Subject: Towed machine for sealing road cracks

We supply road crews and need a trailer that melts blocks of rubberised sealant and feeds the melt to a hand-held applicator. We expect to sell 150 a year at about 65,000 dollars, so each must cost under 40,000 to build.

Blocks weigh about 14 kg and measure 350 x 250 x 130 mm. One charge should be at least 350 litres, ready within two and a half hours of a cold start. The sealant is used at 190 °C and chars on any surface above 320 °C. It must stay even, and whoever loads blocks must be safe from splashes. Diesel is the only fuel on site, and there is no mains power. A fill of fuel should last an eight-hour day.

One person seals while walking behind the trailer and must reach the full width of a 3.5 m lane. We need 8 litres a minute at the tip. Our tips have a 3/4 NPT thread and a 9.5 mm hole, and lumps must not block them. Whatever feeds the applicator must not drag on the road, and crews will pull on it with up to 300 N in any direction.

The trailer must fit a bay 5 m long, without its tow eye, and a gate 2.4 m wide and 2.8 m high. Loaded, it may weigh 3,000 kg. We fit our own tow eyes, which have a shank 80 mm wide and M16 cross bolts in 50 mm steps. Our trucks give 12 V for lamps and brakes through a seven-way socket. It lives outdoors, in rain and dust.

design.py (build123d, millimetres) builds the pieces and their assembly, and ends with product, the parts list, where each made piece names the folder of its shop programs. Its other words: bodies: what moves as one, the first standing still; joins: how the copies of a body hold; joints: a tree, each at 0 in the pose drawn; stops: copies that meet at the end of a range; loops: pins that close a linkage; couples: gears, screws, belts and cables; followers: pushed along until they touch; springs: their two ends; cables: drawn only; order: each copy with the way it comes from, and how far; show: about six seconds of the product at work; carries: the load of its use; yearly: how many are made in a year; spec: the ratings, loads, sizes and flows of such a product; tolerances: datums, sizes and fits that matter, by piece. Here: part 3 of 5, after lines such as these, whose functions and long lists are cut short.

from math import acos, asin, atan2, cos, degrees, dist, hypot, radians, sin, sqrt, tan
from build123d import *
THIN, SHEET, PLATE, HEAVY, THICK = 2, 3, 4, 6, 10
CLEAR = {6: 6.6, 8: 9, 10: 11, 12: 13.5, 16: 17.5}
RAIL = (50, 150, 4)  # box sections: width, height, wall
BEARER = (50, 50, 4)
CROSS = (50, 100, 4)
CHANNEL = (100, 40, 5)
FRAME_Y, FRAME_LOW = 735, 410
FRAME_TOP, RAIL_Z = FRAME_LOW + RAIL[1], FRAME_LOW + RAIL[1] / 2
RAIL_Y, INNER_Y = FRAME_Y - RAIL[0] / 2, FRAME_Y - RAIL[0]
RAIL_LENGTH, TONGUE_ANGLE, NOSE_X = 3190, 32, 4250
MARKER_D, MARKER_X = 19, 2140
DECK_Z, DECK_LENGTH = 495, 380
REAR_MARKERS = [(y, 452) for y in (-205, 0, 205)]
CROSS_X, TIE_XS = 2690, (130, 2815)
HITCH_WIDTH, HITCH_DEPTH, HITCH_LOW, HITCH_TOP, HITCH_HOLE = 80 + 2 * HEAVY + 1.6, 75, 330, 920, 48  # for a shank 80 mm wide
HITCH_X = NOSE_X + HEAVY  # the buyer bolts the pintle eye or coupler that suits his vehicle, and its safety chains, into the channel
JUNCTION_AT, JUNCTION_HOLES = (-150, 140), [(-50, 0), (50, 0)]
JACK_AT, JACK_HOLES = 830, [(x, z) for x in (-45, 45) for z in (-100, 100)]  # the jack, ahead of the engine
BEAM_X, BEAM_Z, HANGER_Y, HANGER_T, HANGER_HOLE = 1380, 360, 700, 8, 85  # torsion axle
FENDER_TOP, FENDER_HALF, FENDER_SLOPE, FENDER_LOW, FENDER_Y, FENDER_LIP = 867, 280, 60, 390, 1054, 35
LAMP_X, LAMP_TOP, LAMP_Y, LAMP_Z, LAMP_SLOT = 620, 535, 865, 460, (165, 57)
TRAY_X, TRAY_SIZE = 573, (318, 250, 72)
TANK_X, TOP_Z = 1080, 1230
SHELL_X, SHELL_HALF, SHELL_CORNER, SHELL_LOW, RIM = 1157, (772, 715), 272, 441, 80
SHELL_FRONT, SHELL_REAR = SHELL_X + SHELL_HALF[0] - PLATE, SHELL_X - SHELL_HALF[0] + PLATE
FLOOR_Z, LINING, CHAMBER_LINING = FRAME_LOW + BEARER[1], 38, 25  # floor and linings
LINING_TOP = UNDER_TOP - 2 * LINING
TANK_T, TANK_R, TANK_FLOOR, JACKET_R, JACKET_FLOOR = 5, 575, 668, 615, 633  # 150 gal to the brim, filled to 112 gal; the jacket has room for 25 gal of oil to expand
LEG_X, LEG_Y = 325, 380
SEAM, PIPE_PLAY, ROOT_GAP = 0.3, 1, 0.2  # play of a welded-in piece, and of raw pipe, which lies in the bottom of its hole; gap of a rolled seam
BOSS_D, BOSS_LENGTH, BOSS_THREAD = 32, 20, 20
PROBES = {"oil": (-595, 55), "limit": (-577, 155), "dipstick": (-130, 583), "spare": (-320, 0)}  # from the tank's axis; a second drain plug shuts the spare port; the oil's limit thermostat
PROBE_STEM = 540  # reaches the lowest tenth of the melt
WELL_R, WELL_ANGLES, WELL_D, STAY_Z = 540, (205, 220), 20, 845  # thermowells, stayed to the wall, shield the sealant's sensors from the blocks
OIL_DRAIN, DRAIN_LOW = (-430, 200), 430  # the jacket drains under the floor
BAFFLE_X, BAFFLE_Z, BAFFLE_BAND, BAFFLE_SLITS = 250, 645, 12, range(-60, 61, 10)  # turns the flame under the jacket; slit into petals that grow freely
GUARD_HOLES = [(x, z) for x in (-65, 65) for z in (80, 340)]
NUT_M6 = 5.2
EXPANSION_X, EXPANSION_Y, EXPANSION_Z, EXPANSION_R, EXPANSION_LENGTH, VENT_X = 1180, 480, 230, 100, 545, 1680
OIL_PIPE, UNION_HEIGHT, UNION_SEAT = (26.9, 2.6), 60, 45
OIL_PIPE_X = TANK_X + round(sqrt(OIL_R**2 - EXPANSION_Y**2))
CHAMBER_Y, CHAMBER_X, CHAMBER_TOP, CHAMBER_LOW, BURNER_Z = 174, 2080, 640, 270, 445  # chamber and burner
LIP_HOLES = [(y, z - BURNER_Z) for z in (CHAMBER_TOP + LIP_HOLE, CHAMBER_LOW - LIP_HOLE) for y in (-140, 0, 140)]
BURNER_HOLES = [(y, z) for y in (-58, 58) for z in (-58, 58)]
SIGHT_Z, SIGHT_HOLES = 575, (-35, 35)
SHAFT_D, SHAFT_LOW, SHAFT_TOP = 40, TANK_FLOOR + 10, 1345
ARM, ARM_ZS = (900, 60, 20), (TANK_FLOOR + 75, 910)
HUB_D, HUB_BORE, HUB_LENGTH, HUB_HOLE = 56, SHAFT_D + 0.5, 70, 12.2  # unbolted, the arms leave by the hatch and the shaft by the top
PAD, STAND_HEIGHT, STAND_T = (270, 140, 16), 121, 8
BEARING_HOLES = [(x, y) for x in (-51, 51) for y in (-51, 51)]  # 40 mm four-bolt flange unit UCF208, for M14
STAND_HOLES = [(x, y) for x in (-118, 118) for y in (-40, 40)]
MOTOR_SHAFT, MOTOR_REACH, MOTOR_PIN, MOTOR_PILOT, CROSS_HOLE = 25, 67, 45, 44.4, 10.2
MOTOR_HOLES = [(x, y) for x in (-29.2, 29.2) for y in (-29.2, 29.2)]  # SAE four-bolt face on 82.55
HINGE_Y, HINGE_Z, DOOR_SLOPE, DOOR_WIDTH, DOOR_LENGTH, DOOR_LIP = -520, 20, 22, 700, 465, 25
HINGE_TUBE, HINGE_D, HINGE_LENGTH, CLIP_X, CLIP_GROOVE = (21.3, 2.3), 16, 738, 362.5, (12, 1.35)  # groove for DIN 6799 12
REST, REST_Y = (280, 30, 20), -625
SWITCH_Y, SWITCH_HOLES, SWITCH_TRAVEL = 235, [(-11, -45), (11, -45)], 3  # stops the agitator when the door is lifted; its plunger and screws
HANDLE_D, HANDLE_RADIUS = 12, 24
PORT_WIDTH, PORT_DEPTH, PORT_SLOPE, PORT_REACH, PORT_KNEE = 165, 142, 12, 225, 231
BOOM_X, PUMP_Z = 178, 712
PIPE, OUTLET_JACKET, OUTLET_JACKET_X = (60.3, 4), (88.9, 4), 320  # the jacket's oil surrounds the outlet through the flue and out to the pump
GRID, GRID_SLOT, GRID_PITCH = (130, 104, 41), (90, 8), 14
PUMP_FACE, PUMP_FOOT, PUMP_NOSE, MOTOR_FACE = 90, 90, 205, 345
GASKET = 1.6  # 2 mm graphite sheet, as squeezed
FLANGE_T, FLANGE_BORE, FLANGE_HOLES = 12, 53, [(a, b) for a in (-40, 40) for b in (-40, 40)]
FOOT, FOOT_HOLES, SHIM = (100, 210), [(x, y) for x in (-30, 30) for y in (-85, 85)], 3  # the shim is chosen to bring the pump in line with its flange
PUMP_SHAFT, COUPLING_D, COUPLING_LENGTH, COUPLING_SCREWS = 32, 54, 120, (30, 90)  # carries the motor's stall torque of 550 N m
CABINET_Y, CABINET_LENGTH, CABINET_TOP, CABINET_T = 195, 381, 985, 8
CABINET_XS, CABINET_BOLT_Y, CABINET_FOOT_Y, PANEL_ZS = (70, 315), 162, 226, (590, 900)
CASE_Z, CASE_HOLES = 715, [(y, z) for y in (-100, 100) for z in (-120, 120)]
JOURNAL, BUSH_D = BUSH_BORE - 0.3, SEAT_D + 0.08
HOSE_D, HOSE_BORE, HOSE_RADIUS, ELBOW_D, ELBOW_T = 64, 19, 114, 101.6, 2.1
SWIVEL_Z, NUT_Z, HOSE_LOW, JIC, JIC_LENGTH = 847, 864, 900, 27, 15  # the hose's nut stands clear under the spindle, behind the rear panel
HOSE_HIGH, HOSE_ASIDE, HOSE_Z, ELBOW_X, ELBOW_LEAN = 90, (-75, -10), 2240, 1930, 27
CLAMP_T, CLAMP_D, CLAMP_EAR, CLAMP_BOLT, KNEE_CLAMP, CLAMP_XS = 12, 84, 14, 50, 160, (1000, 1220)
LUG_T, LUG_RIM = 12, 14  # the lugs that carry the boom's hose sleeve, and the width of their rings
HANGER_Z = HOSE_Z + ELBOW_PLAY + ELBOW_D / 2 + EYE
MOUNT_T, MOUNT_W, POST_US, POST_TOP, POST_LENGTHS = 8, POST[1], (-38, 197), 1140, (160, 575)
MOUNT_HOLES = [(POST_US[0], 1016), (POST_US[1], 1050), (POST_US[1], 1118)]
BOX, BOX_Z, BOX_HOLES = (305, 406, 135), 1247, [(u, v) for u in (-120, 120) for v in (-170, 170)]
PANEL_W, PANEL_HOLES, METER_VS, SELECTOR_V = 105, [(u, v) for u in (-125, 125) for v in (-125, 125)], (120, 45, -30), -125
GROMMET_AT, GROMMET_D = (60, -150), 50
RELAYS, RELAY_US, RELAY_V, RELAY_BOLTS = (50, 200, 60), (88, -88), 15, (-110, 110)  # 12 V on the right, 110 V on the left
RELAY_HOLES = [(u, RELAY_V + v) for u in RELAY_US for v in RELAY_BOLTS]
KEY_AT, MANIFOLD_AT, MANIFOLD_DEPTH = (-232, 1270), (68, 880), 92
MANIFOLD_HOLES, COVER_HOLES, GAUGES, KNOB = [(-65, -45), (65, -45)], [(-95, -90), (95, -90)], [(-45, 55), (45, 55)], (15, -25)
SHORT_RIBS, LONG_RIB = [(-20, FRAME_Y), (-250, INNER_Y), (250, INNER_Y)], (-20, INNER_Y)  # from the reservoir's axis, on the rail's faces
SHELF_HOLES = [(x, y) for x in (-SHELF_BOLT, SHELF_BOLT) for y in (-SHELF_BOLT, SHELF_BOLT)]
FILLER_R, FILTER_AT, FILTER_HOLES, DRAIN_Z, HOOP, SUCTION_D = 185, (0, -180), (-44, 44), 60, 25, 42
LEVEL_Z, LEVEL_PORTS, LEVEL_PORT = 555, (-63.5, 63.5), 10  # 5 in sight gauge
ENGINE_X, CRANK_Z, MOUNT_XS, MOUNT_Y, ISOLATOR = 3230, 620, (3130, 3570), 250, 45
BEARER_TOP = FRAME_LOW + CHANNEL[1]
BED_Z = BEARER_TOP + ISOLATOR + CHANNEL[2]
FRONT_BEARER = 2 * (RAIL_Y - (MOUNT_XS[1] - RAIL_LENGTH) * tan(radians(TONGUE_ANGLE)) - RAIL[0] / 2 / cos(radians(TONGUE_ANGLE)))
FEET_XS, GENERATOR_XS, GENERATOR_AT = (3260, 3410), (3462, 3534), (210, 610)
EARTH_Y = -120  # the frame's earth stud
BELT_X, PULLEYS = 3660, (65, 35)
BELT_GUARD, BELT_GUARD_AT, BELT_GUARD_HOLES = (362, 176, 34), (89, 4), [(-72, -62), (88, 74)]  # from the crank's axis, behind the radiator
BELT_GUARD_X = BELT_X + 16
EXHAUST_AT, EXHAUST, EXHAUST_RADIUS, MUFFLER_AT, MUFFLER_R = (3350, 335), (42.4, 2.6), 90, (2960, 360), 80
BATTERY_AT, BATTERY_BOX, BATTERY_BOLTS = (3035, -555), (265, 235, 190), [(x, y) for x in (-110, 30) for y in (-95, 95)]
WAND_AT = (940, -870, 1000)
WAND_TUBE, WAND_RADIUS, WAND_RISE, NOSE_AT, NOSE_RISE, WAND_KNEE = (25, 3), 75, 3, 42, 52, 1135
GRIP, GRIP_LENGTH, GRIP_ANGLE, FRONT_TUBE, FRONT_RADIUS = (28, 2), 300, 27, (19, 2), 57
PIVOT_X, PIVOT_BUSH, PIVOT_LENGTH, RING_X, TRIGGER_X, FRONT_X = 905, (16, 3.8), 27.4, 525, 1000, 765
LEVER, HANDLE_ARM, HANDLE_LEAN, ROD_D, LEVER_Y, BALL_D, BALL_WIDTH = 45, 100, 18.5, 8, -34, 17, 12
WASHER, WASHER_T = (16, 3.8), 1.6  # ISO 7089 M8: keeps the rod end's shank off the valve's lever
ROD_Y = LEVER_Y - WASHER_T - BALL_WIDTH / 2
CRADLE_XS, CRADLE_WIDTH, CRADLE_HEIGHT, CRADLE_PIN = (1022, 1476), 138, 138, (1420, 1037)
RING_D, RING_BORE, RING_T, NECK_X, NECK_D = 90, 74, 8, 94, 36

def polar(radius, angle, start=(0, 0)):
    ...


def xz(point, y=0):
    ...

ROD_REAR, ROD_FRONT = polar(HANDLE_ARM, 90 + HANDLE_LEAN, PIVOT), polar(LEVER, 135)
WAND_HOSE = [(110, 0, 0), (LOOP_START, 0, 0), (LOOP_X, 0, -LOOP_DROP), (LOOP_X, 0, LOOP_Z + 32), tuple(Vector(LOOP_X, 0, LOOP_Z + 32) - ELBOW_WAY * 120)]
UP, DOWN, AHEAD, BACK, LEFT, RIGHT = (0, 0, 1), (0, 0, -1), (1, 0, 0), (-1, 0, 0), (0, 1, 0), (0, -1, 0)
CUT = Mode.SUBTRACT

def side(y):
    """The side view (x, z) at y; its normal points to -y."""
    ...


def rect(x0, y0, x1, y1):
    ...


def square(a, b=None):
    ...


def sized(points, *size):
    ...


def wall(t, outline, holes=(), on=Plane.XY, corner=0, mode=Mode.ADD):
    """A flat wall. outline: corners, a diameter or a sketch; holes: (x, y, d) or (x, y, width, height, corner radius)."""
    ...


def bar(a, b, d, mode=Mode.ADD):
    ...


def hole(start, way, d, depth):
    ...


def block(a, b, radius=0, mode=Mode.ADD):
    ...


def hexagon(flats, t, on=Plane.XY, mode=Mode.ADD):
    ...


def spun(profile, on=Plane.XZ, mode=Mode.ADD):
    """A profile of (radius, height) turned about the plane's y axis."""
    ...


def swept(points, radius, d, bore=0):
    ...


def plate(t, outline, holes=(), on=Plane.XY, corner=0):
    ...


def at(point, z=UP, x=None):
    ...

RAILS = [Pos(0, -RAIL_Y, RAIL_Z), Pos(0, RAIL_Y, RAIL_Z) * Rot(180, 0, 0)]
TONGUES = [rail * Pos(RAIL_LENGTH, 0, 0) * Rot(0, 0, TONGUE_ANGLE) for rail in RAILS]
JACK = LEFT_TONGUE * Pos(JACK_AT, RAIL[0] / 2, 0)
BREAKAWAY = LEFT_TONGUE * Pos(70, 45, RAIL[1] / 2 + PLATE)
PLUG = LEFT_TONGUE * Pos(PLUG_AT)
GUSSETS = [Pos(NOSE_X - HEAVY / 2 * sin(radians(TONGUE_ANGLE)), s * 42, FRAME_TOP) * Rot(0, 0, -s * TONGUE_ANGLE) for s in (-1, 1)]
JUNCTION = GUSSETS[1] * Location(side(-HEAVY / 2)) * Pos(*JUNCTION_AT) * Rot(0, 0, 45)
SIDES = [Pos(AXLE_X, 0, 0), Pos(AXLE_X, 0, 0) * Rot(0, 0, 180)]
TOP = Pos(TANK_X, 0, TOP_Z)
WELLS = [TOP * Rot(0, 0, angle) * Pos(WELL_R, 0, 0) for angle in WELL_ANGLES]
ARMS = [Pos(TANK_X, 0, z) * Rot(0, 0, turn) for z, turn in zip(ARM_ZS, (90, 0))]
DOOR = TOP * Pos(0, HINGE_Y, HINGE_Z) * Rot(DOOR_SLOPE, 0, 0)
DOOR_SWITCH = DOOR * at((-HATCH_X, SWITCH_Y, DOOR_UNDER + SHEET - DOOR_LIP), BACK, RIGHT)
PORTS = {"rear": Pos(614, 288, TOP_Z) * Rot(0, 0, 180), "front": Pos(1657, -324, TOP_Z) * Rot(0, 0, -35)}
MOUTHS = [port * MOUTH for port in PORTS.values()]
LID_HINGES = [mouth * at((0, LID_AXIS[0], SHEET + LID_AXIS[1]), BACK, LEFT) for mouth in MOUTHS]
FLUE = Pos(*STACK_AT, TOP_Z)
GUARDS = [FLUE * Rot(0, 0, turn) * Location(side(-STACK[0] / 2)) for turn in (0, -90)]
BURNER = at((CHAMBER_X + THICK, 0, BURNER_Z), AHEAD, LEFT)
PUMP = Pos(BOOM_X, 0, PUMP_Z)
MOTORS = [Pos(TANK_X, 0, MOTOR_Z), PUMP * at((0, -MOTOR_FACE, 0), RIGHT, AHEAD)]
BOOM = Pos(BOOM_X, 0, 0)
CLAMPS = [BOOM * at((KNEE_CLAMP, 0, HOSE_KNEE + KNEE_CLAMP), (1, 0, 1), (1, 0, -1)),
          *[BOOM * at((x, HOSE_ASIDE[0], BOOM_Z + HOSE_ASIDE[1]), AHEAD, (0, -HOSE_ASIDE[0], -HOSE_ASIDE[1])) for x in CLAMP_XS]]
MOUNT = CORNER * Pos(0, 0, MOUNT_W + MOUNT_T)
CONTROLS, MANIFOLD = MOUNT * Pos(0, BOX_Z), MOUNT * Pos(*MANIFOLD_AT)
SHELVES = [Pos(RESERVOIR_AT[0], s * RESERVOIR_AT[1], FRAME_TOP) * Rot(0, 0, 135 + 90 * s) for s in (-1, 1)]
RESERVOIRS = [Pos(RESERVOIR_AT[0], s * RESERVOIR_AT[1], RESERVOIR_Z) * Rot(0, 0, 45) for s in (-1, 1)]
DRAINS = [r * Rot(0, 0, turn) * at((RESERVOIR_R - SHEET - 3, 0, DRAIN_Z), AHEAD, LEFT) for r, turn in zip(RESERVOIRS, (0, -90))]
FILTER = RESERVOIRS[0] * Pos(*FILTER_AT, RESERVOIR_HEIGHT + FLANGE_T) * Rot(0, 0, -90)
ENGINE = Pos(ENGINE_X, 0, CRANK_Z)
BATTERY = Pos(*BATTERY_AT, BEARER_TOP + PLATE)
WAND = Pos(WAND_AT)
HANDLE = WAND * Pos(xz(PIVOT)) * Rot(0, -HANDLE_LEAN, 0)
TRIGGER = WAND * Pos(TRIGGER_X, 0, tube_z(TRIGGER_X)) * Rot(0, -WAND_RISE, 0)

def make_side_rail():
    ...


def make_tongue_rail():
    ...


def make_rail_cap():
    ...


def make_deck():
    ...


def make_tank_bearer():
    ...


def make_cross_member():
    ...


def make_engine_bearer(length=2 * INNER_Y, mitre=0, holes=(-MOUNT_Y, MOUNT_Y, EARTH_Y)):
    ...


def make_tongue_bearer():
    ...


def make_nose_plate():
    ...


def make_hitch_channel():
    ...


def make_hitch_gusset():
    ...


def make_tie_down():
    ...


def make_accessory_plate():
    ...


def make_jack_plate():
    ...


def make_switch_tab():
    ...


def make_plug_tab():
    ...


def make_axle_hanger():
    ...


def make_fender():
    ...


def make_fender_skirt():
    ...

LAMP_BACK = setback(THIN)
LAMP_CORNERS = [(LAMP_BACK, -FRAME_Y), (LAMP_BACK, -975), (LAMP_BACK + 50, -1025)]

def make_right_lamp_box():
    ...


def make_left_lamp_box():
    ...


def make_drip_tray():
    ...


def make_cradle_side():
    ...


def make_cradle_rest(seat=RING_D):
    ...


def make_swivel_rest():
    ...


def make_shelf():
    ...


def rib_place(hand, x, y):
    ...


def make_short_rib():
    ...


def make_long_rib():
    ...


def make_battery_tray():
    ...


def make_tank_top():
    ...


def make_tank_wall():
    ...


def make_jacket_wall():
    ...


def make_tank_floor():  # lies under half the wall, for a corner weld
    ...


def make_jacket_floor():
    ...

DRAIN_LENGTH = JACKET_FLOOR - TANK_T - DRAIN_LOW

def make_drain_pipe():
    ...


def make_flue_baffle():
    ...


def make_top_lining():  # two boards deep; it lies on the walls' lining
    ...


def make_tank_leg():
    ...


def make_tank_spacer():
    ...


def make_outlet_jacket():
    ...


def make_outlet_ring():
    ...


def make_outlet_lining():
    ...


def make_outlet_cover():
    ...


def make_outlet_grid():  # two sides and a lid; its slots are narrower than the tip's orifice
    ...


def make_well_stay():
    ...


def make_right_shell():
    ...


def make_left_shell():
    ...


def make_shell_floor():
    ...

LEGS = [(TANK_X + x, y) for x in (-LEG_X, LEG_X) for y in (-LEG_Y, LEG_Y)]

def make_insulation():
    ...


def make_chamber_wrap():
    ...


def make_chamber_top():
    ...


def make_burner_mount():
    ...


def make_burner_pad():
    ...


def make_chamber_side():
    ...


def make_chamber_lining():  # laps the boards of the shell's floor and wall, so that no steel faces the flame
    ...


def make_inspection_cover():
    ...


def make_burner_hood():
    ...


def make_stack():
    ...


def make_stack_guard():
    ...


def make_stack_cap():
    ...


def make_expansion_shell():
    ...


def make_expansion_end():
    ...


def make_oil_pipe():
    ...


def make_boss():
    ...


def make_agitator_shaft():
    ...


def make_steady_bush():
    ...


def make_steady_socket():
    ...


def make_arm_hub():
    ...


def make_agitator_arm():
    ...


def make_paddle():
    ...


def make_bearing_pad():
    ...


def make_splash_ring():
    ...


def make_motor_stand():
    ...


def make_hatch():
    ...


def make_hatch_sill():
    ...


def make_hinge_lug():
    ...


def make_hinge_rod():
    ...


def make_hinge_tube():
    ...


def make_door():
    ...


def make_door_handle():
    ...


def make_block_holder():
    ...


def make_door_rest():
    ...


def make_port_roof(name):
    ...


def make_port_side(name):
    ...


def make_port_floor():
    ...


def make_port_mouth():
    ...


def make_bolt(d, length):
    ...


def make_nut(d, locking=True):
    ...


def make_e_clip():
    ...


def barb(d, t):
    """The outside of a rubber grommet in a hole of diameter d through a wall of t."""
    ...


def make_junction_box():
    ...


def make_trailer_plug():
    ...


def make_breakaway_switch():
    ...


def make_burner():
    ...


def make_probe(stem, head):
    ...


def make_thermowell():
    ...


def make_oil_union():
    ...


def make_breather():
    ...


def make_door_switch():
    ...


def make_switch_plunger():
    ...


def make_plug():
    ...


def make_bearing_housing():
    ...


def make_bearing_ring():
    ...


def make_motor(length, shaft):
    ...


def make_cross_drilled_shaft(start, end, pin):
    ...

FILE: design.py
def make_pump():
    with BuildPart() as part:
        wall(124, rect(-62, -80, 62, 72), on=side(62), corner=40)
        wall(12, square(*FOOT), sized(FOOT_HOLES, CLEAR[10]), Plane.XY.offset(-PUMP_FOOT), 8)
        bar((0, 0, 0), (PUMP_FACE, 0, 0), 78)
        wall(-20, square(115), sized(FLANGE_HOLES, 10), Plane.YZ.offset(PUMP_FACE), 15)
        wall(95, 58)
        bar((0, 105, 0), (0, -PUMP_NOSE, 0), 68)
        wall(3, MOTOR_PILOT, on=side(-PUMP_NOSE))
        wall(-18, square(115), sized(FLANGE_HOLES, 10), side(-PUMP_NOSE), 15)
        hole((PUMP_FACE, 0, 0), BACK, 52, PUMP_FACE + 15)
        hole((0, 0, 95), DOWN, 26, 95)
        hole((0, 0, 95), DOWN, 33.4, 22)
        hole((0, -PUMP_NOSE - 3, 0), LEFT, PUMP_SHAFT + 0.1, 103)
    return part.part


def make_riser():
    with BuildPart() as part:
        top = SWIVEL_Z - PUMP_Z - 95
        wall(-18, 33.4)
        hexagon(50, 14)
        wall(top, 48)
        hole((0, 0, -18), UP, HOSE_BORE, 300)
        hole((0, 0, top), DOWN, 30.1, 26)
    return part.part


def make_riser_tail():
    with BuildPart() as part:
        wall(-25, 30, on=Plane.XY.offset(0.1))
        hexagon(36, 12, Plane.XY.offset(0.1))
        wall(NUT_Z - SWIVEL_Z + JIC_LENGTH, JIC)
        hole((0, 0, -25), UP, 16, 100)
    return part.part


def make_hose_end():
    with BuildPart() as part:
        hexagon(32, 24)
        wall(HOSE_LOW - NUT_Z, 24)
        wall(HOSE_LOW - NUT_Z + 45, HOSE_BORE)
        hole((0, 0, 0), UP, JIC, JIC_LENGTH)
        hole((0, 0, 0), UP, 16, 100)
    return part.part


def make_manual_case():
    with BuildPart() as part:
        wall(18, square(285, 345), corner=18)
        block((-132, -162, 4), (132, 162, 48), 14)
        block((-22, 150, 10), (22, 178, 44), 4)
        block((-90, 25, 46), (70, 105, 50), mode=CUT)
        for y, z in CASE_HOLES:
            hole((y, z, 0), UP, 6, 18)
    return part.part


def make_shaft_collar():
    with BuildPart() as part:
        wall(19, 108, [(0, 0, JOURNAL)])
        block((0, -1, 0), (60, 1, 19), mode=CUT)
    return part.part

def make_elbow():
    with BuildPart() as part:
        with BuildSketch(Plane.XZ), Locations((HOSE_RADIUS, 0)):
            Circle(ELBOW_D / 2)
            Circle(ELBOW_D / 2 - ELBOW_T, mode=CUT)
        revolve(axis=Axis.Z, revolution_arc=90)
    return part.part


def make_tube_plug(size):
    r = size[0] / 2 - size[1]
    ribs = [p for z in (-12, -8, -4) for p in ((r - 1, z), (r + 0.4, z + 2), (r + 0.4, z + 3), (r - 1, z + 3))]
    with BuildPart() as part:
        spun([(0, -12), *ribs, (r - 1, 0), (size[0] / 2, 0), (size[0] / 2, 3), (0, 3)])
    return part.part


def make_control_box():
    with BuildPart() as part:
        wall(BOX[2], square(*BOX[:2]), [*sized(BOX_HOLES, CLEAR[8]), *sized(RELAY_HOLES, CLEAR[6])], corner=5)
        block((1.5 - BOX[0] / 2, 1.5 - BOX[1] / 2, 1.5), (BOX[0] / 2 - 1.5, BOX[1] / 2 - 1.5, BOX[2] + 9), 3.5, CUT)
        for u, v in PANEL_HOLES:
            bar((u, v, 0), (u, v, PANEL_W), 14)
            hole((u, v, PANEL_W), DOWN, 6, 16)
        for v in (-150, 150):
            bar((-BOX[0] / 2 - 6, v - 25, BOX[2]), (-BOX[0] / 2 - 6, v, BOX[2]), 10)
            block((-BOX[0] / 2 - 6, v - 25, BOX[2] - 25), (-BOX[0] / 2 + 1, v, BOX[2] - 2))
        hole((*GROMMET_AT, 0), UP, GROMMET_D, 2)
    return part.part


def make_control_door():
    with BuildPart() as part:
        wall(20, square(*BOX[:2]), on=Plane.XY.offset(BOX[2]), corner=5)
        block((1.5 - BOX[0] / 2, 1.5 - BOX[1] / 2, BOX[2] - 9), (BOX[0] / 2 - 1.5, BOX[1] / 2 - 1.5, BOX[2] + 18.5), 3.5, CUT)
        for v in (-150, 150):
            bar((-BOX[0] / 2 - 6, v, BOX[2]), (-BOX[0] / 2 - 6, v + 25, BOX[2]), 10)
            block((-BOX[0] / 2 - 6, v, BOX[2] + 2), (-BOX[0] / 2 + 1, v + 25, BOX[2] + 16))
        bar((112, -135, BOX[2] + 19), (112, -135, BOX[2] + 27), 28)
        block((108, -151, BOX[2] + 26), (116, -119, BOX[2] + 40), 2)
    return part.part

def make_grommet():
    with BuildPart() as part:
        spun([(20, -MOUNT_T - 6.5), *barb(GROMMET_D, MOUNT_T + 1.5), (30, 0), (30, 3), (20, 3)])
    return part.part


def make_rail_grommet():
    with BuildPart() as part:
        spun([(7, -RAIL[2] - 5), *barb(MARKER_D, RAIL[2]), (13, 0), (13, 2), (7, 2)])
    return part.part


def make_controller():
    with BuildPart() as part:
        wall(-80, square(92, 45), corner=1)
        wall(9, square(96, 48), corner=2)
    return part.part

def make_relay_unit():
    with BuildPart() as part:
        wall(1.5, square(35, RELAYS[1] + 40), [(0, v, CLEAR[6]) for v in RELAY_BOLTS])
        wall(RELAYS[2], square(*RELAYS[:2]), corner=2)
    return part.part


def make_selector():
    with BuildPart() as part:
        wall(-45, 22.3)
        wall(8, 30)
        block((-4, -15, 7), (4, 15, 24), 2)
    return part.part


def make_key_switch():
    with BuildPart() as part:
        wall(70, square(72), corner=4)
        wall(6, square(80), on=Plane.XY.offset(70), corner=6)
        wall(86, 26)
        block((-2, -12, 85), (2, 12, 112), 1)
        for u in (-25, 25):
            hole((u, 0, 0), UP, 6, 14)
    return part.part


def make_manifold():
    with BuildPart() as part:
        wall(MANIFOLD_DEPTH, square(215, 205), sized(MANIFOLD_HOLES, CLEAR[8]))
        for u, v in MANIFOLD_HOLES:
            hole((u, v, MANIFOLD_DEPTH), DOWN, 24, 20)
        for u, v in COVER_HOLES:
            hole((u, v, MANIFOLD_DEPTH), DOWN, 6, 14)
        for u, v, d, high in [*sized(GAUGES, 63, 14), (*KNOB, 40, 35), (-25, -15, 30, 22)]:
            bar((u, v, 0), (u, v, MANIFOLD_DEPTH + high), d)
        bar((-170, 20, 50), (178, 20, 50), 48)
    return part.part


def make_filler(d):
    with BuildPart() as part:
        spun([(20, 0), (d / 2, 0), (d / 2, 4), (23, 6), (23, 22), (d / 2, 24), (d / 2, 48), (d / 2 - 10, 58), (0, 60), (0, 45), (20, 45)])
    return part.part


def make_level_gauge():
    with BuildPart() as part:
        wall(20, square(156, 34), corner=8)
        wall(-3, square(100, 16), on=Plane.XY.offset(20), corner=6, mode=CUT)
        for u in LEVEL_PORTS:
            hexagon(19, 7, Plane((u, 0, 20)))
            hole((u, 0, 0), UP, LEVEL_PORT, 12)
    return part.part


def make_return_filter():
    with BuildPart() as part:
        wall(-190, 64)
        wall(10, square(112, 84), [(x, 0, CLEAR[8]) for x in FILTER_HOLES], corner=30)
        wall(62, 66)
        wall(10, [polar(58, 90 + 120 * k) for k in range(3)], on=Plane.XY.offset(62), corner=14)
        bar((0, 0, 36), (0, 62, 36), 36)
    return part.part


def make_fuel_filter():
    with BuildPart() as part:
        wall(-14, BOSS_THREAD)
        hexagon(27, 12)
        wall(125, 22)
        block((-30, -20, 35), (30, 25, 95), 5)
        bar((0, 0, 65), (0, -105, 65), 74)
        bar((0, 0, 22), (0, 45, 22), 10)
        hole((0, 0, -14), UP, 10, 139)
    return part.part


def make_isolator():
    with BuildPart() as part:
        wall(ISOLATOR, 52)
        bar((0, 0, -22), (0, 0, ISOLATOR + 22), 10)
    return part.part


def make_engine():
    bed, pipe = BED_Z - CRANK_Z, (EXHAUST_AT[0] - ENGINE_X, EXHAUST_AT[1])
    with BuildPart() as part:
        bar((0, 0, 0), (70, 0, 0), 330)  # flywheel housing
        block((65, -105, -90), (410, 105, 170), 12)  # crankcase
        block((95, -85, -165), (275, 85, -80), 18)  # sump
        block((80, -92, 160), (385, 92, 232), 8)  # head
        block((92, -55, 222), (372, 78, 275), 18)  # rocker cover
        bar((300, 10, 270), (300, 10, 292), 44)
        wall(6, rect(235, 200, 280, 365), [(257, 340, 24)], side(98), 18)  # lifting eye
        block((95, 88, 180), (340, 138, 228), 14)  # exhaust manifold
        swept([(pipe[0], 120, 205), (*pipe, 205), (*pipe, 85)], 62, EXHAUST[0])
        bar((60, 150, 25), (215, 150, 25), 92)  # starter
        bar((290, 140, 128), (405, 140, 128), 108)  # alternator
        block((190, -172, 35), (385, -100, 135), 10)  # injection pump
        for x in (150, 225, 300):
            swept([(x + 60, -140, 130), (x + 60, -140, 178), (x, -125, 250), (x, -72, 250), (x, -72, 225)], 12, 9)
        bar((130, -100, -15), (130, -205, -15), 78)  # oil filter
        bar((95, -135, 125), (95, -135, 235), 66)  # fuel filter
        block((70, -165, 228), (120, -80, 250), 6)
        bar((215, -130, 352), (440, -130, 352), 152)  # air cleaner
        bar((395, -130, 352), (420, -130, 352), 168)
        bar((330, -150, 375), (330, -235, 400), 48)
        block((300, -130, 215), (345, -70, 300))
        swept([(220, -130, 352), (150, -130, 352), (150, -75, 225)], 45, 56)
        block((535, -195, -50), (580, 195, 385))  # radiator core, tanks, side frames and shroud
        for low, high in ((378, 428), (-68, -25)):
            block((527, -205, low), (588, 205, high), 9)
        for s in (-1, 1):
            block((515, s * 192, -55), (595, s * 214, 395), 3)
            block((395, s * 100, -112), (570, s * 130, -88))
            block((535, s * 100, -112), (570, s * 130, -60))
            block((380, s * 80, -112), (405, s * 130, -60))
            for x in FEET_XS:
                wall(56, [(s * y, z) for y, z in ((60, -20), (60, -60), (195, bed), (278, bed), (278, bed + 8), (205, bed + 8))], on=Plane.YZ.offset(x - ENGINE_X - 28))
                hole((x - ENGINE_X, s * MOUNT_Y, bed), UP, CLEAR[10], 8)
        bar((557, 0, 420), (557, 0, 446), 52)
        wall(-50, [polar(205, 22.5 + 45 * k, (0, 178)) for k in range(8)], on=Plane.YZ.offset(536))
        hole((480, 0, 178), AHEAD, 345, 45)
        bar((400, 0, 178), (530, 0, 178), 70)  # fan
        for k in range(6):
            wall(6, [polar(r, 60 * k + a, (0, 178)) for r, a in ((25, -20), (160, -16), (160, 16), (25, 20))], on=Plane.YZ.offset(500))
        swept([(380, 50, 215), (430, 50, 300), (470, 50, 400), (535, 50, 400)], 30, 34)
        hole((410, 0, 0), BACK, 30.2, 50)
        for y, z in BELT_GUARD_HOLES:
            bar((400, y, z), (BELT_GUARD_X - ENGINE_X, y, z), 18)
            hole((BELT_GUARD_X - ENGINE_X, y, z), BACK, 8, 20)
        for y in (-53, 53):  # SAE A two-bolt pad
            hole((0, y, 0), AHEAD, 10, 22)
    return part.part


def make_pulley(radius, shaft, reach):
    with BuildPart() as part:
        spun([(0, -reach), (shaft / 2, -reach), (shaft / 2, -11), (radius + 6, -11), (radius + 6, -7), (radius, -6.6), (radius, 6.6), (radius + 6, 7), (radius + 6, 11), (0, 11)])
    return part.part


def make_belt():
    with BuildSketch() as loop:
        for grow, mode in ((8, Mode.ADD), (0, CUT)):
            with BuildSketch(mode=mode):
                far, lean = (GENERATOR_AT[0], GENERATOR_AT[1] - CRANK_Z), degrees(acos((PULLEYS[0] - PULLEYS[1]) / hypot(GENERATOR_AT[0], GENERATOR_AT[1] - CRANK_Z)))
                a, b = [degrees(atan2(far[1], far[0])) + s * lean for s in (-1, 1)]
                big, small = PULLEYS[0] + grow, PULLEYS[1] + grow
                with BuildLine():
                    Line(polar(big, a), polar(small, a, far))
                    CenterArc(far, small, a, b - a)
                    Line(polar(small, b, far), polar(big, b))
                    CenterArc((0, 0), big, b, 360 - b + a)
                make_face()
    return plate(13, loop.sketch, on=Plane.YZ.offset(-6.5))


def make_generator():
    """Its foot is slotted, to tension the belt."""
    y, z, (x0, x1) = MOUNT_Y - GENERATOR_AT[0], BED_Z - GENERATOR_AT[1], (x - BELT_X for x in GENERATOR_XS)
    with BuildPart() as part:
        bar((-215, 0, 0), (-20, 0, 0), 140)
        wall(8, rect(x0 - 18, y - 40, x1 + 18, y + 40), [(x, y, CLEAR[10], 41, 5) for x in (x0, x1)], Plane.XY.offset(z))
        block((x0 + 20, y - 25, z), (x1 - 20, y + 40, -50))
        hole((-20, 0, 0), BACK, 17.2, 40)
    return part.part


def make_hydraulic_pump():
    with BuildPart() as part:
        wall(12, square(132, 80), [(y, 0, CLEAR[10]) for y in (-53, 53)], corner=30)
        wall(190, square(76, 92), corner=18)
    return part.part


def make_flex_pipe():
    with BuildPart() as part:
        ribs = [p for z in range(25, 130, 12) for p in ((24, z), (29, z + 6))]
        spun([(EXHAUST[0] / 2, 0), (26, 0), (26, 20), *ribs, (24, 133), (26, 135), (26, 155), (EXHAUST[0] / 2, 155)])
    return part.part


def make_muffler():
    with BuildPart() as part:
        bar((0, -220, 0), (0, 220, 0), 2 * MUFFLER_R)
        bar((0, 0, 0), (MUFFLER_R + 20, 0, 0), EXHAUST[0])
        bar((0, 160, 0), (0, 160, -MUFFLER_R - 30), EXHAUST[0])
        bar((0, -218, 0), (0, 218, 0), 2 * MUFFLER_R - 4, CUT)
        hole((0, 0, 0), AHEAD, 38, 120)
        hole((0, 160, 0), DOWN, 38, 120)
    return part.part


def make_battery_box():
    length, width, height = BATTERY_BOX
    with BuildPart() as part:
        wall(height, square(length - 10, width - 10), sized(BATTERY_BOLTS, CLEAR[6]), corner=8)
        wall(height, square(length - 16, width - 16), on=Plane.XY.offset(3), corner=5, mode=CUT)
    return part.part


def make_battery_lid():
    length, width, height = BATTERY_BOX
    with BuildPart() as part:
        wall(34, square(length + 4, width + 4), on=Plane.XY.offset(height - 20), corner=12)
        block((-length / 2 + 8, -width / 2 + 8, height - 10), (length / 2 - 8, width / 2 - 8, height + 48), 14)
        block((-20, -width, height + 40), (20, width, height + 50), mode=CUT)
        wall(20, square(length - 10, width - 10), on=Plane.XY.offset(height - 20), corner=8, mode=CUT)
        wall(36, square(length - 34, width - 34), on=Plane.XY.offset(height), corner=8, mode=CUT)
        for x in (-70, 70):  # cable ports
            block((x - 20, 95, 0), (x + 20, width, height + 32), mode=CUT)
    return part.part


def make_battery_strap():
    y, height = BATTERY_BOX[1] / 2 + 2, BATTERY_BOX[2]
    half = [(y, -PLATE), (y, height + 14), (y - 11, height + 40)]
    with BuildSketch() as loop:
        inside = Polygon(*half, *[(-u, z) for u, z in half[::-1]], align=None)
        offset(amount=1.5)
        add(inside, mode=CUT)
    return plate(38, loop.sketch, on=Plane.YZ.offset(-19))


def make_battery():
    with BuildPart() as part:
        wall(178, square(208, 173), on=Plane.XY.offset(3), corner=6)
        for x in (-75, 75):
            bar((x, 55, 180), (x, 55, 200), 17)
    return part.part


def make_battery_fuse():
    return plate(18, rect(-45, -13, 14, 13), [(0, 0, 17)], Plane.XY.offset(-18), 4)


def make_valve_body():
    with BuildPart() as part:
        hexagon(36, 2 * NOSE_AT, Plane.YZ.offset(-NOSE_AT))
        bar((0, 20, 0), (0, -29.5, 0), 42)
        for angle in (5, 175):  # stops for the lever
            bar(xz(polar(17, angle), -25), xz(polar(17, angle), -34), 6)
        hole((0, -30, 0), LEFT, 30, 45)
        hole((-NOSE_AT, 0, 0), AHEAD, HOSE_BORE, 2 * NOSE_AT)
        for s in (-1, 1):
            hole((s * NOSE_AT, 0, 0), (-s, 0, 0), 26.7, 14)
    return part.part


def make_valve_lever():
    with BuildPart() as part:
        bar((0, 14.9, 0), (0, -29.4, 0), 29.8)
        bar((0, 0, 0), (0, -30, 0), 14)
        with BuildSketch(side(-30)), Locations(polar(LEVER / 2, 135)):
            SlotCenterToCenter(LEVER, 2 * (17 * sin(radians(40)) - 3), rotation=135)
        extrude(amount=4)
        hole(xz(ROD_FRONT, -30), RIGHT, ROD_D + 0.3, 4)
        hole((-20, 0, 0), AHEAD, HOSE_BORE, 40)
    return part.part


def make_rod_end():
    with BuildPart() as part:
        wall(9, 24, on=side(4.5))
        bar((10, 0, 0), (36, 0, 0), 11.5)
        Sphere(BALL_D / 2 + 0.05, rotation=(90, 0, 0), mode=CUT)
        hole((36, 0, 0), BACK, ROD_D, 18)
    return part.part


def make_rod_ball():
    with BuildPart() as part:
        wall(BALL_WIDTH, 2 * BALL_D, [(0, 0, ROD_D + 0.02)], side(BALL_WIDTH / 2))
        Sphere(BALL_D / 2, rotation=(90, 0, 0), mode=Mode.INTERSECT)
    return part.part


def make_hose_swivel():
    with BuildPart() as part:
        bar((NOSE_AT - 12, 0, 0), (NOSE_AT + THICK, 0, 0), 26.7)
        hexagon(40, NECK_X - 3.3 - NOSE_AT - THICK, Plane.YZ.offset(NOSE_AT + THICK))
        bar((NOSE_AT + THICK + 20, 0, 0), WAND_HOSE[0], NECK_D)
        bar((NECK_X + 3.3, 0, 0), WAND_HOSE[0], 46)
        bar(WAND_HOSE[0], (WAND_HOSE[0][0] + 45, 0, 0), HOSE_BORE)
        hole((0, 0, 0), AHEAD, 16, 200)
    return part.part


TIP_PATH = [(12 - NOSE_AT, 0, 0), (-125, 0, 0), (-178, 0, -53)]


def make_tip():
    with BuildPart() as part:
        swept(TIP_PATH, 40, 26.7, HOSE_BORE)
        wall(18, [polar(18, 60 * k) for k in range(6)], [(0, 0, HOSE_BORE)], Plane.YZ.offset(-NOSE_AT - 18))
        spun([(4.75, -4), (20, -4), (20, 4), (38, 12), (38, 17), (4.75, 17)], Plane(TIP_PATH[-1], LEFT, Vector(LEFT).cross(Vector(-1, 0, -1))))
    return part.part


def make_trigger_switch():
    with BuildPart() as part:
        block((-30, -18, -48), (30, 18, 12), 4)
        bar((-40, 0, 0), (40, 0, 0), WAND_TUBE[0], CUT)
        block((-40, -WAND_TUBE[0] / 2, 0), (40, WAND_TUBE[0] / 2, 20), mode=CUT)
        block((5, -6.2, -44), (40, 6.2, -18), mode=CUT)
        hole((0, -20, 0), LEFT, CLEAR[6], 40)
    return part.part


def make_trigger_lever():
    return plate(12, [(9, -37), (115, -52), (155, -80), (161, -71), (119, -41), (9, -25)], on=side(6), corner=3)


def make_hitch_pin():
    with BuildPart() as part:
        wall(-CRADLE_WIDTH - 15, 8)
        wall(8, 16)
        bar((-12, 0, 12), (75, 0, 12), 16)
    return part.part


# ---------------------------------------------------------------- bolted joints: thread, length, grip under a nut (0: a tapped hole), heads

def heads(frame, points, z=0, way=UP):
    return [frame * at((x, y, z), way) for x, y in points]


BOTH = (-1, 1)
BOLTS = {
    "Axle": (16, 40, 2 * HANGER_T, [at((BEAM_X + u * HANGER_HOLE, s * HANGER_Y, BEAM_Z), (0, -s, 0)) for s in BOTH for u in BOTH]),
    "Jack": (12, 30, 2 * HEAVY, [JACK * at((x, 0, z), RIGHT) for x, z in JACK_HOLES]),
    "Burner mount": (8, 16, 0, heads(BURNER, LIP_HOLES, -THICK)),
    "Burner": (8, 16, 0, heads(BURNER, BURNER_HOLES, HEAVY)),
    "Inspection": (8, 16, 0, heads(BURNER, [(y, SIGHT_Z - BURNER_Z) for y in SIGHT_HOLES], PLATE)),
    "Guard": (6, 12, 0, [p for guard in GUARDS for p in heads(guard, GUARD_HOLES, NUT_M6 + THIN)]),
    "Door switch": (6, 12, 0, heads(DOOR_SWITCH, SWITCH_HOLES, -SHEET, DOWN)),
    "Bearing": (14, 30, 0, heads(TOP, BEARING_HOLES, PAD[2] + 15)),
    "Motor stand": (10, 20, 0, heads(TOP, STAND_HOLES, PAD[2] + STAND_T)),
    "Agitator motor": (10, 25, 0, heads(MOTORS[0], MOTOR_HOLES, -STAND_T, DOWN)),
    "Arm": (12, 80, HUB_D, [arm * at((HUB_D / 2, 0, 0), AHEAD) for arm in ARMS]),
    "Agitator drive": (10, 55, SHAFT_D, [MOTORS[0] * at((0, -SHAFT_D / 2, -MOTOR_PIN), RIGHT)]),
    "Lid": (8, 120, 110, [hinge * Pos(0, 0, 55) for hinge in LID_HINGES]),  # a pivot: its lock nut is only snug
    "Pump foot": (10, 35, 12 + SHIM + HEAVY, heads(PUMP, FOOT_HOLES, 12 - PUMP_FOOT)),  # their lock nuts are only snug: the pump slides in the stand's slots as the hot tank grows
    "Pump flange": (10, 30, 0, heads(PUMP * Location(Plane.YZ), FLANGE_HOLES, PUMP_FACE + GASKET + FLANGE_T)),
    "Bracket": (10, 20, 0, heads(PUMP * Location(Plane.XZ), FLANGE_HOLES, PUMP_NOSE + HEAVY)),
    "Pump motor": (10, 20, 0, heads(MOTORS[1], MOTOR_HOLES, -HEAVY, DOWN)),
    "Cabinet foot": (10, 25, HEAVY + PLATE, heads(Pos(0, 0, DECK_Z), [(x, s * CABINET_FOOT_Y) for x in CABINET_XS for s in BOTH], HEAVY)),
    "Cabinet top": (10, 30, CABINET_T + HEAVY, heads(Pos(0, 0, CABINET_TOP), [(x, s * CABINET_BOLT_Y) for x in CABINET_XS for s in BOTH])),
    "Rear panel": (6, 12, 0, [at((0, s * CABINET_BOLT_Y, z), BACK) for s in BOTH for z in PANEL_ZS]),
    "Case": (6, 16, 0, [at((THIN, y, CASE_Z + z), AHEAD) for y, z in CASE_HOLES]),
    "Hanger": (8, 40, 2 * LUG_T, [BOOM * at((ELBOW_X + LUG_T, 0, HANGER_Z), AHEAD)]),
    "Clamp": (6, 25, 0, [clamp * at((-CLAMP_EAR, s * CLAMP_BOLT, 0), BACK) for clamp in CLAMPS for s in BOTH]),
    "Mount": (8, 16, 0, heads(MOUNT, MOUNT_HOLES)),
    "Breakaway": (6, 20, PLATE + 4, [BREAKAWAY * Pos(0, 0, 4)]),
    "Junction box": (6, 20, 0, heads(JUNCTION, JUNCTION_HOLES, -HEAVY, DOWN)),
    "Control box": (8, 12, 0, heads(CONTROLS, BOX_HOLES, 1.5)),
    "Relay": (6, 12, 0, heads(CONTROLS, RELAY_HOLES, 3)),
    "Inner panel": (6, 12, 0, heads(CONTROLS, PANEL_HOLES, PANEL_W + THIN)),
    "Key switch": (6, 16, 0, heads(MOUNT, [(KEY_AT[0] + u, KEY_AT[1]) for u in (-25, 25)], -MOUNT_T, DOWN)),
    "Manifold": (8, 80, 0, heads(MANIFOLD, MANIFOLD_HOLES, MANIFOLD_DEPTH - 20)),

    "Cover": (6, 12, 0, heads(MANIFOLD, COVER_HOLES, MANIFOLD_DEPTH + THIN)),

    "Reservoir": (10, 30, 2 * HEAVY, [p for r in RESERVOIRS for p in heads(r, SHELF_HOLES)]),
    "Filter": (8, 20, 0, heads(FILTER, [(x, 0) for x in FILTER_HOLES], 10)),
    "Engine": (10, 30, 8 + CHANNEL[2], heads(Pos(0, 0, BED_Z), [(x, s * MOUNT_Y) for x in FEET_XS for s in BOTH], 8)),
    "Earth": (10, 20, CHANNEL[2], [Pos(MOUNT_XS[0], EARTH_Y, BEARER_TOP)]),
    "Generator": (10, 30, CHANNEL[2] + 8, heads(Pos(0, MOUNT_Y, BED_Z), [(x, 0) for x in GENERATOR_XS], -CHANNEL[2], DOWN)),
    "Belt guard": (8, 16, 0, [at((BELT_GUARD_X + THIN, y, CRANK_Z + z), AHEAD) for y, z in BELT_GUARD_HOLES]),
    "Hydraulic pump": (10, 30, 0, [ENGINE * at((-12, y, 0), BACK) for y in (-53, 53)]),
    "Battery box": (6, 16, 3 + PLATE, heads(BATTERY, BATTERY_BOLTS, 3)),
    "Handle": (8, 50, GRIP[0] + 2 * PLATE, [HANDLE * at((0, -GRIP[0] / 2 - PLATE, 0), RIGHT)]),
    "Lever": (8, 30, BALL_WIDTH + WASHER_T + PLATE, [WAND * at(xz(ROD_FRONT, ROD_Y - BALL_WIDTH / 2), RIGHT)]),
    "Cheek": (8, 50, GRIP[0] + 2 * PLATE, [HANDLE * at((0, -GRIP[0] / 2 - PLATE, HANDLE_ARM), RIGHT)]),
    "Trigger": (6, 45, 36, [TRIGGER * at((0, -18, 0), RIGHT)]),
}


def copies(piece, *places):
    return [place * piece for place in places]


def bolts(name):
    d, length, _, places = BOLTS[name]
    return copies(make_bolt(d, length), *places)


def nuts(name):
    d, _, grip, places = BOLTS[name]
    return copies(make_nut(d), *[place * at((0, 0, -grip), DOWN) for place in places])


PROBE_BOSSES = [TOP * Pos(*p) for p in PROBES.values()]
VENT = Pos(VENT_X, EXPANSION_Y, TOP_Z + EXPANSION_Z + EXPANSION_R - 6)
OIL_BOSS = at((TANK_X + OIL_DRAIN[0], OIL_DRAIN[1], DRAIN_LOW), DOWN)
ON_BOSS = Pos(0, 0, BOSS_LENGTH)
LAMP_CORNER = (Vector(LAMP_CORNERS[1]) + Vector(LAMP_CORNERS[2])) / 2 + Vector(-1, -1).normalized() * LAMP_BACK
MARKERS = [*[at((-PLATE, y, z), BACK) for y, z in REAR_MARKERS], *[at((LAMP_X + LAMP_CORNER.X, -s * LAMP_CORNER.Y, LAMP_Z), (-1, s, 0)) for s in BOTH]]
UPRIGHT = Rot(0, -90, 0)

if __name__ == "__main__":
    assembly = Compound(children=[
        *copies(make_side_rail(), *RAILS),  # Side rail
        *copies(make_tongue_rail(), *TONGUES),  # Tongue rail
        *copies(make_rail_cap(), *RAILS),  # Rail cap
        Pos(0, 0, DECK_Z) * make_deck(),  # Deck-1
        *copies(make_tank_bearer(), *[at((TANK_X + s * LEG_X, -INNER_Y, FRAME_LOW + BEARER[1] / 2), UP, LEFT) for s in BOTH]),  # Tank bearer
        at((CROSS_X, -INNER_Y, FRAME_TOP - CROSS[1] / 2), UP, LEFT) * make_cross_member(),  # Cross member-1
        at((MOUNT_XS[0], -INNER_Y, BEARER_TOP), DOWN, LEFT) * make_engine_bearer(),  # Engine bearer-1
        at((MOUNT_XS[1], -FRONT_BEARER / 2, BEARER_TOP), DOWN, LEFT) * make_tongue_bearer(),  # Tongue bearer-1
        Pos(NOSE_X, 0, RAIL_Z) * make_nose_plate(),  # Nose plate-1
        Pos(HITCH_X, 0, HITCH_LOW) * make_hitch_channel(),  # Hitch channel-1
        *copies(make_hitch_gusset(), *GUSSETS),  # Hitch gusset
        JUNCTION * make_junction_box(),  # Junction box-1
        PLUG * make_plug_tab(),  # Plug tab-1
        PLUG * make_trailer_plug(),  # Trailer plug-1
        BREAKAWAY * make_switch_tab(),  # Switch tab-1
        BREAKAWAY * make_breakaway_switch(),  # Breakaway switch-1
        *copies(make_tie_down(), *[Pos(x, s * RAIL_Y, FRAME_LOW) for s in BOTH for x in TIE_XS]),  # Tie-down
        *copies(make_accessory_plate(), Pos(2980, -FRAME_Y, RAIL_Z), TONGUES[0] * Pos(30, -RAIL[0] / 2, 0)),  # Accessory plate
        JACK * make_jack_plate(),  # Jack plate-1
        *copies(make_axle_hanger(), *[Pos(BEAM_X, s * (HANGER_Y + HANGER_T / 2), FRAME_LOW) for s in BOTH]),  # Axle hanger
        *copies(make_fender_skirt(), *SIDES),  # Fender skirt
        *copies(make_fender(), *SIDES),  # Fender
        Pos(LAMP_X, 0, LAMP_TOP) * make_right_lamp_box(),  # Right lamp box-1
        Pos(LAMP_X, 0, LAMP_TOP) * make_left_lamp_box(),  # Left lamp box-1
        Pos(TRAY_X, -FRAME_Y - TRAY_SIZE[1] / 2, LAMP_TOP) * make_drip_tray(),  # Drip tray-1
        *copies(make_cradle_side(), *[Pos(0, WAND_AT[1] + s * (CRADLE_WIDTH - SHEET) / 2, FENDER_TOP) for s in BOTH]),  # Cradle side
        WAND * Pos(RING_X, 0, 0) * make_cradle_rest(),  # Cradle rest-1
        WAND * Pos(NECK_X, 0, 0) * make_swivel_rest(),  # Swivel rest-1
        *copies(make_shelf(), *SHELVES),  # Shelf
        *copies(make_short_rib(), *[rib_place(s, *p) for s in BOTH for p in SHORT_RIBS]),  # Short rib
        *copies(make_long_rib(), *[rib_place(s, *LONG_RIB) for s in BOTH]),  # Long rib
        BATTERY * make_battery_tray(),  # Battery tray-1
        Pos(SHELL_X, 0, FLOOR_Z) * make_shell_floor(),  # Shell floor-1
        Pos(SHELL_X, 0, 0) * make_right_shell(),  # Right shell-1
        Pos(SHELL_X, 0, 0) * make_left_shell(),  # Left shell-1
        Pos(SHELL_X, 0, 0) * make_insulation(),  # Insulation-1
        TOP * make_tank_top(),  # Tank top-1
        Pos(TANK_X, 0, TANK_FLOOR) * make_tank_wall(),  # Tank wall-1
        Pos(TANK_X, 0, TANK_FLOOR - TANK_T) * make_tank_floor(),  # Tank floor-1
        Pos(TANK_X, 0, JACKET_FLOOR) * make_jacket_wall(),  # Jacket wall-1
        Pos(TANK_X, 0, JACKET_FLOOR - TANK_T) * make_jacket_floor(),  # Jacket floor-1
        *copies(make_tank_leg(), *[Pos(x, y, FLOOR_Z + PLATE) * UPRIGHT for x, y in LEGS]),  # Tank leg
        *copies(make_tank_spacer(), *[Pos(x, y, JACKET_FLOOR) * UPRIGHT for x, y in LEGS]),  # Tank spacer
        OIL_BOSS * Pos(0, 0, -DRAIN_LENGTH) * make_drain_pipe(),  # Drain pipe-1
        Pos(TANK_X, 0, BAFFLE_Z) * make_flue_baffle(),  # Flue baffle-1
        Pos(TANK_X, 0, LINING_TOP) * make_top_lining(),  # Top lining-1
        at((OUTLET_JACKET_X, 0, PUMP_Z), AHEAD) * make_outlet_jacket(),  # Outlet jacket-1
        at((OUTLET_JACKET_X, 0, PUMP_Z - PIPE_PLAY / 2), BACK) * make_outlet_ring(),  # Outlet ring-1
        at((SHELL_REAR + SHEET + LINING, 0, PUMP_Z), BACK, RIGHT) * make_outlet_lining(),  # Outlet lining-1
        at((SHELL_REAR, 0, PUMP_Z), BACK, RIGHT) * make_outlet_cover(),  # Outlet cover-1
        at((TANK_X - sqrt(TANK_R**2 - GRID[0] ** 2 / 4) + GRID[2], 0, TANK_FLOOR + GRID[1] / 2 - SHEET), BACK, RIGHT) * make_outlet_grid(),  # Outlet grid-1
        Pos(CHAMBER_X, 0, BURNER_Z) * make_chamber_wrap(),  # Chamber wrap-1
        Pos(CHAMBER_X, 0, BURNER_Z) * make_chamber_top(),  # Chamber top-1
        *copies(make_nut(8, False), *heads(BURNER, LIP_HOLES, -THICK - 2 * PLATE, DOWN)),  # Chamber nut
        *copies(make_chamber_side(), *[Pos(CHAMBER_X, s * (CHAMBER_Y + PLATE / 2), BURNER_Z) for s in BOTH]),  # Chamber side
        Pos(CHAMBER_X, 0, BURNER_Z) * make_chamber_lining(),  # Chamber lining-1
        BURNER * Pos(0, 0, -THICK - PLATE) * make_burner_mount(),  # Burner mount-1
        BURNER * Pos(0, 0, -THICK) * make_burner_pad(),  # Burner pad-1
        BURNER * Pos(0, SIGHT_Z - BURNER_Z) * make_inspection_cover(),  # Inspection cover-1
        BURNER * make_burner(),  # Burner-1
        Pos(SHELL_FRONT, 0, 737) * make_burner_hood(),  # Burner hood-1
        FLUE * UPRIGHT * make_stack(),  # Stack-1
        *copies(make_stack_guard(), *[guard * Pos(0, 0, NUT_M6) for guard in GUARDS]),  # Stack guard
        *copies(make_nut(6, False), *[p for guard in GUARDS for p in heads(guard, GUARD_HOLES)]),  # Guard spacer
        FLUE * Pos(0, 0, 893) * make_stack_cap(),  # Stack cap-1
        at((EXPANSION_X, EXPANSION_Y, TOP_Z + EXPANSION_Z), AHEAD, LEFT) * make_expansion_shell(),  # Expansion shell-1
        *copies(make_expansion_end(), *[Pos(EXPANSION_X + x, EXPANSION_Y, TOP_Z + EXPANSION_Z) for x in (-PLATE, EXPANSION_LENGTH)]),  # Expansion end
        Pos(OIL_PIPE_X, EXPANSION_Y, TOP_Z) * make_oil_union(),  # Oil union-1
        Pos(OIL_PIPE_X, EXPANSION_Y, TOP_Z + UNION_SEAT) * make_oil_pipe(),  # Oil pipe-1
        *copies(make_boss(), *PROBE_BOSSES, VENT, OIL_BOSS, DRAINS[1]),  # Boss
        *copies(make_thermowell(), *WELLS),  # Thermowell
        *copies(make_well_stay(), *[well * Pos(0, 0, STAY_Z - TOP_Z) for well in WELLS]),  # Well stay
        *copies(make_probe(PROBE_STEM, "plain"), PROBE_BOSSES[0] * ON_BOSS, WELLS[0] * ON_BOSS),  # Thermocouple
        WELLS[1] * ON_BOSS * make_probe(PROBE_STEM, "dial"),  # Thermometer-1
        PROBE_BOSSES[1] * ON_BOSS * make_probe(PROBE_STEM, "reset"),  # Limit thermostat-1
        PROBE_BOSSES[2] * ON_BOSS * make_probe(300, "handle"),  # Dipstick-1
        VENT * ON_BOSS * make_breather(),  # Breather-1
        *copies(make_plug(), OIL_BOSS * ON_BOSS, PROBE_BOSSES[3] * ON_BOSS),  # Drain plug
        Pos(TANK_X, 0, SHAFT_LOW) * make_agitator_shaft(),  # Agitator shaft-1
        Pos(TANK_X, 0, TANK_FLOOR) * make_steady_bush(),  # Steady bush-1
        Pos(TANK_X, 0, TANK_FLOOR) * make_steady_socket(),  # Steady socket-1
        *copies(make_arm_hub(), *ARMS),  # Arm hub
        *copies(make_agitator_arm(), *ARMS),  # Agitator arm
        *copies(make_paddle(), *[ARMS[0] * Pos(0, -(HUB_D + ARM[2]) / 2, 0) * Rot(0, 0, turn) * Pos(0, ARM[2] / 2, 0) for turn in (0, 180)]),  # Paddle
        TOP * make_bearing_pad(),  # Bearing pad-1
        TOP * make_splash_ring(),  # Splash ring-1
        TOP * Pos(0, 0, PAD[2]) * make_bearing_housing(),  # Bearing housing-1
        TOP * Pos(0, 0, PAD[2]) * make_bearing_ring(),  # Bearing ring-1
        TOP * at((0, -SHAFT_D / 2 - 8, PAD[2] + 44), RIGHT) * plate(-8, 8),  # Bearing set screw-1
        TOP * Pos(0, 0, PAD[2]) * make_motor_stand(),  # Motor stand-1
        MOTORS[0] * make_motor(150, MOTOR_SHAFT),  # Agitator motor-1
        MOTORS[0] * make_cross_drilled_shaft(-MOTOR_REACH, 40, -MOTOR_PIN),  # Agitator motor shaft-1
        TOP * make_hatch(),  # Hatch-1
        TOP * make_hatch_sill(),  # Hatch sill-1
        *copies(make_hinge_lug(), *[TOP * Pos(s * (DOOR_WIDTH / 2 + 2 + THICK / 2), HINGE_Y, HINGE_Z) for s in BOTH]),  # Hinge lug
        *copies(make_door_rest(), *[TOP * Pos(s * 178, REST_Y) for s in BOTH]),  # Door rest
        DOOR * Rot(0, 90, 0) * make_hinge_rod(),  # Hinge rod-1
        *copies(make_e_clip(), *[TOP * at((s * (CLIP_X + 0.02), HINGE_Y, HINGE_Z), (s, 0, 0), DOWN) for s in BOTH]),  # Hinge clip
        DOOR * make_door(),  # Door-1
        DOOR * at((-DOOR_WIDTH / 2 - 1, 0, 0), AHEAD) * make_hinge_tube(),  # Hinge tube-1

        *copies(make_door_handle(), *[DOOR * Pos(s * (DOOR_WIDTH + HANDLE_D) / 2, 0, 0) for s in BOTH]),  # Door handle

        DOOR * make_block_holder(),  # Block holder-1
        DOOR_SWITCH * make_door_switch(),  # Door switch-1
        DOOR_SWITCH * make_switch_plunger(),  # Door switch plunger-1
        PORTS["rear"] * make_port_roof("rear"),  # Rear port roof-1
        PORTS["front"] * make_port_roof("front"),  # Front port roof-1
        *copies(make_port_side("rear"), *[PORTS["rear"] * Pos(0, s * (PORT_WIDTH - SHEET) / 2) for s in BOTH]),  # Rear port side
        *copies(make_port_side("front"), *[PORTS["front"] * Pos(0, s * (PORT_WIDTH - SHEET) / 2) for s in BOTH]),  # Front port side
        *copies(make_port_floor(), *[port * Rot(0, -PORT_SLOPE, 0) for port in PORTS.values()]),  # Port floor
        *copies(make_port_mouth(), *MOUTHS),  # Port mouth
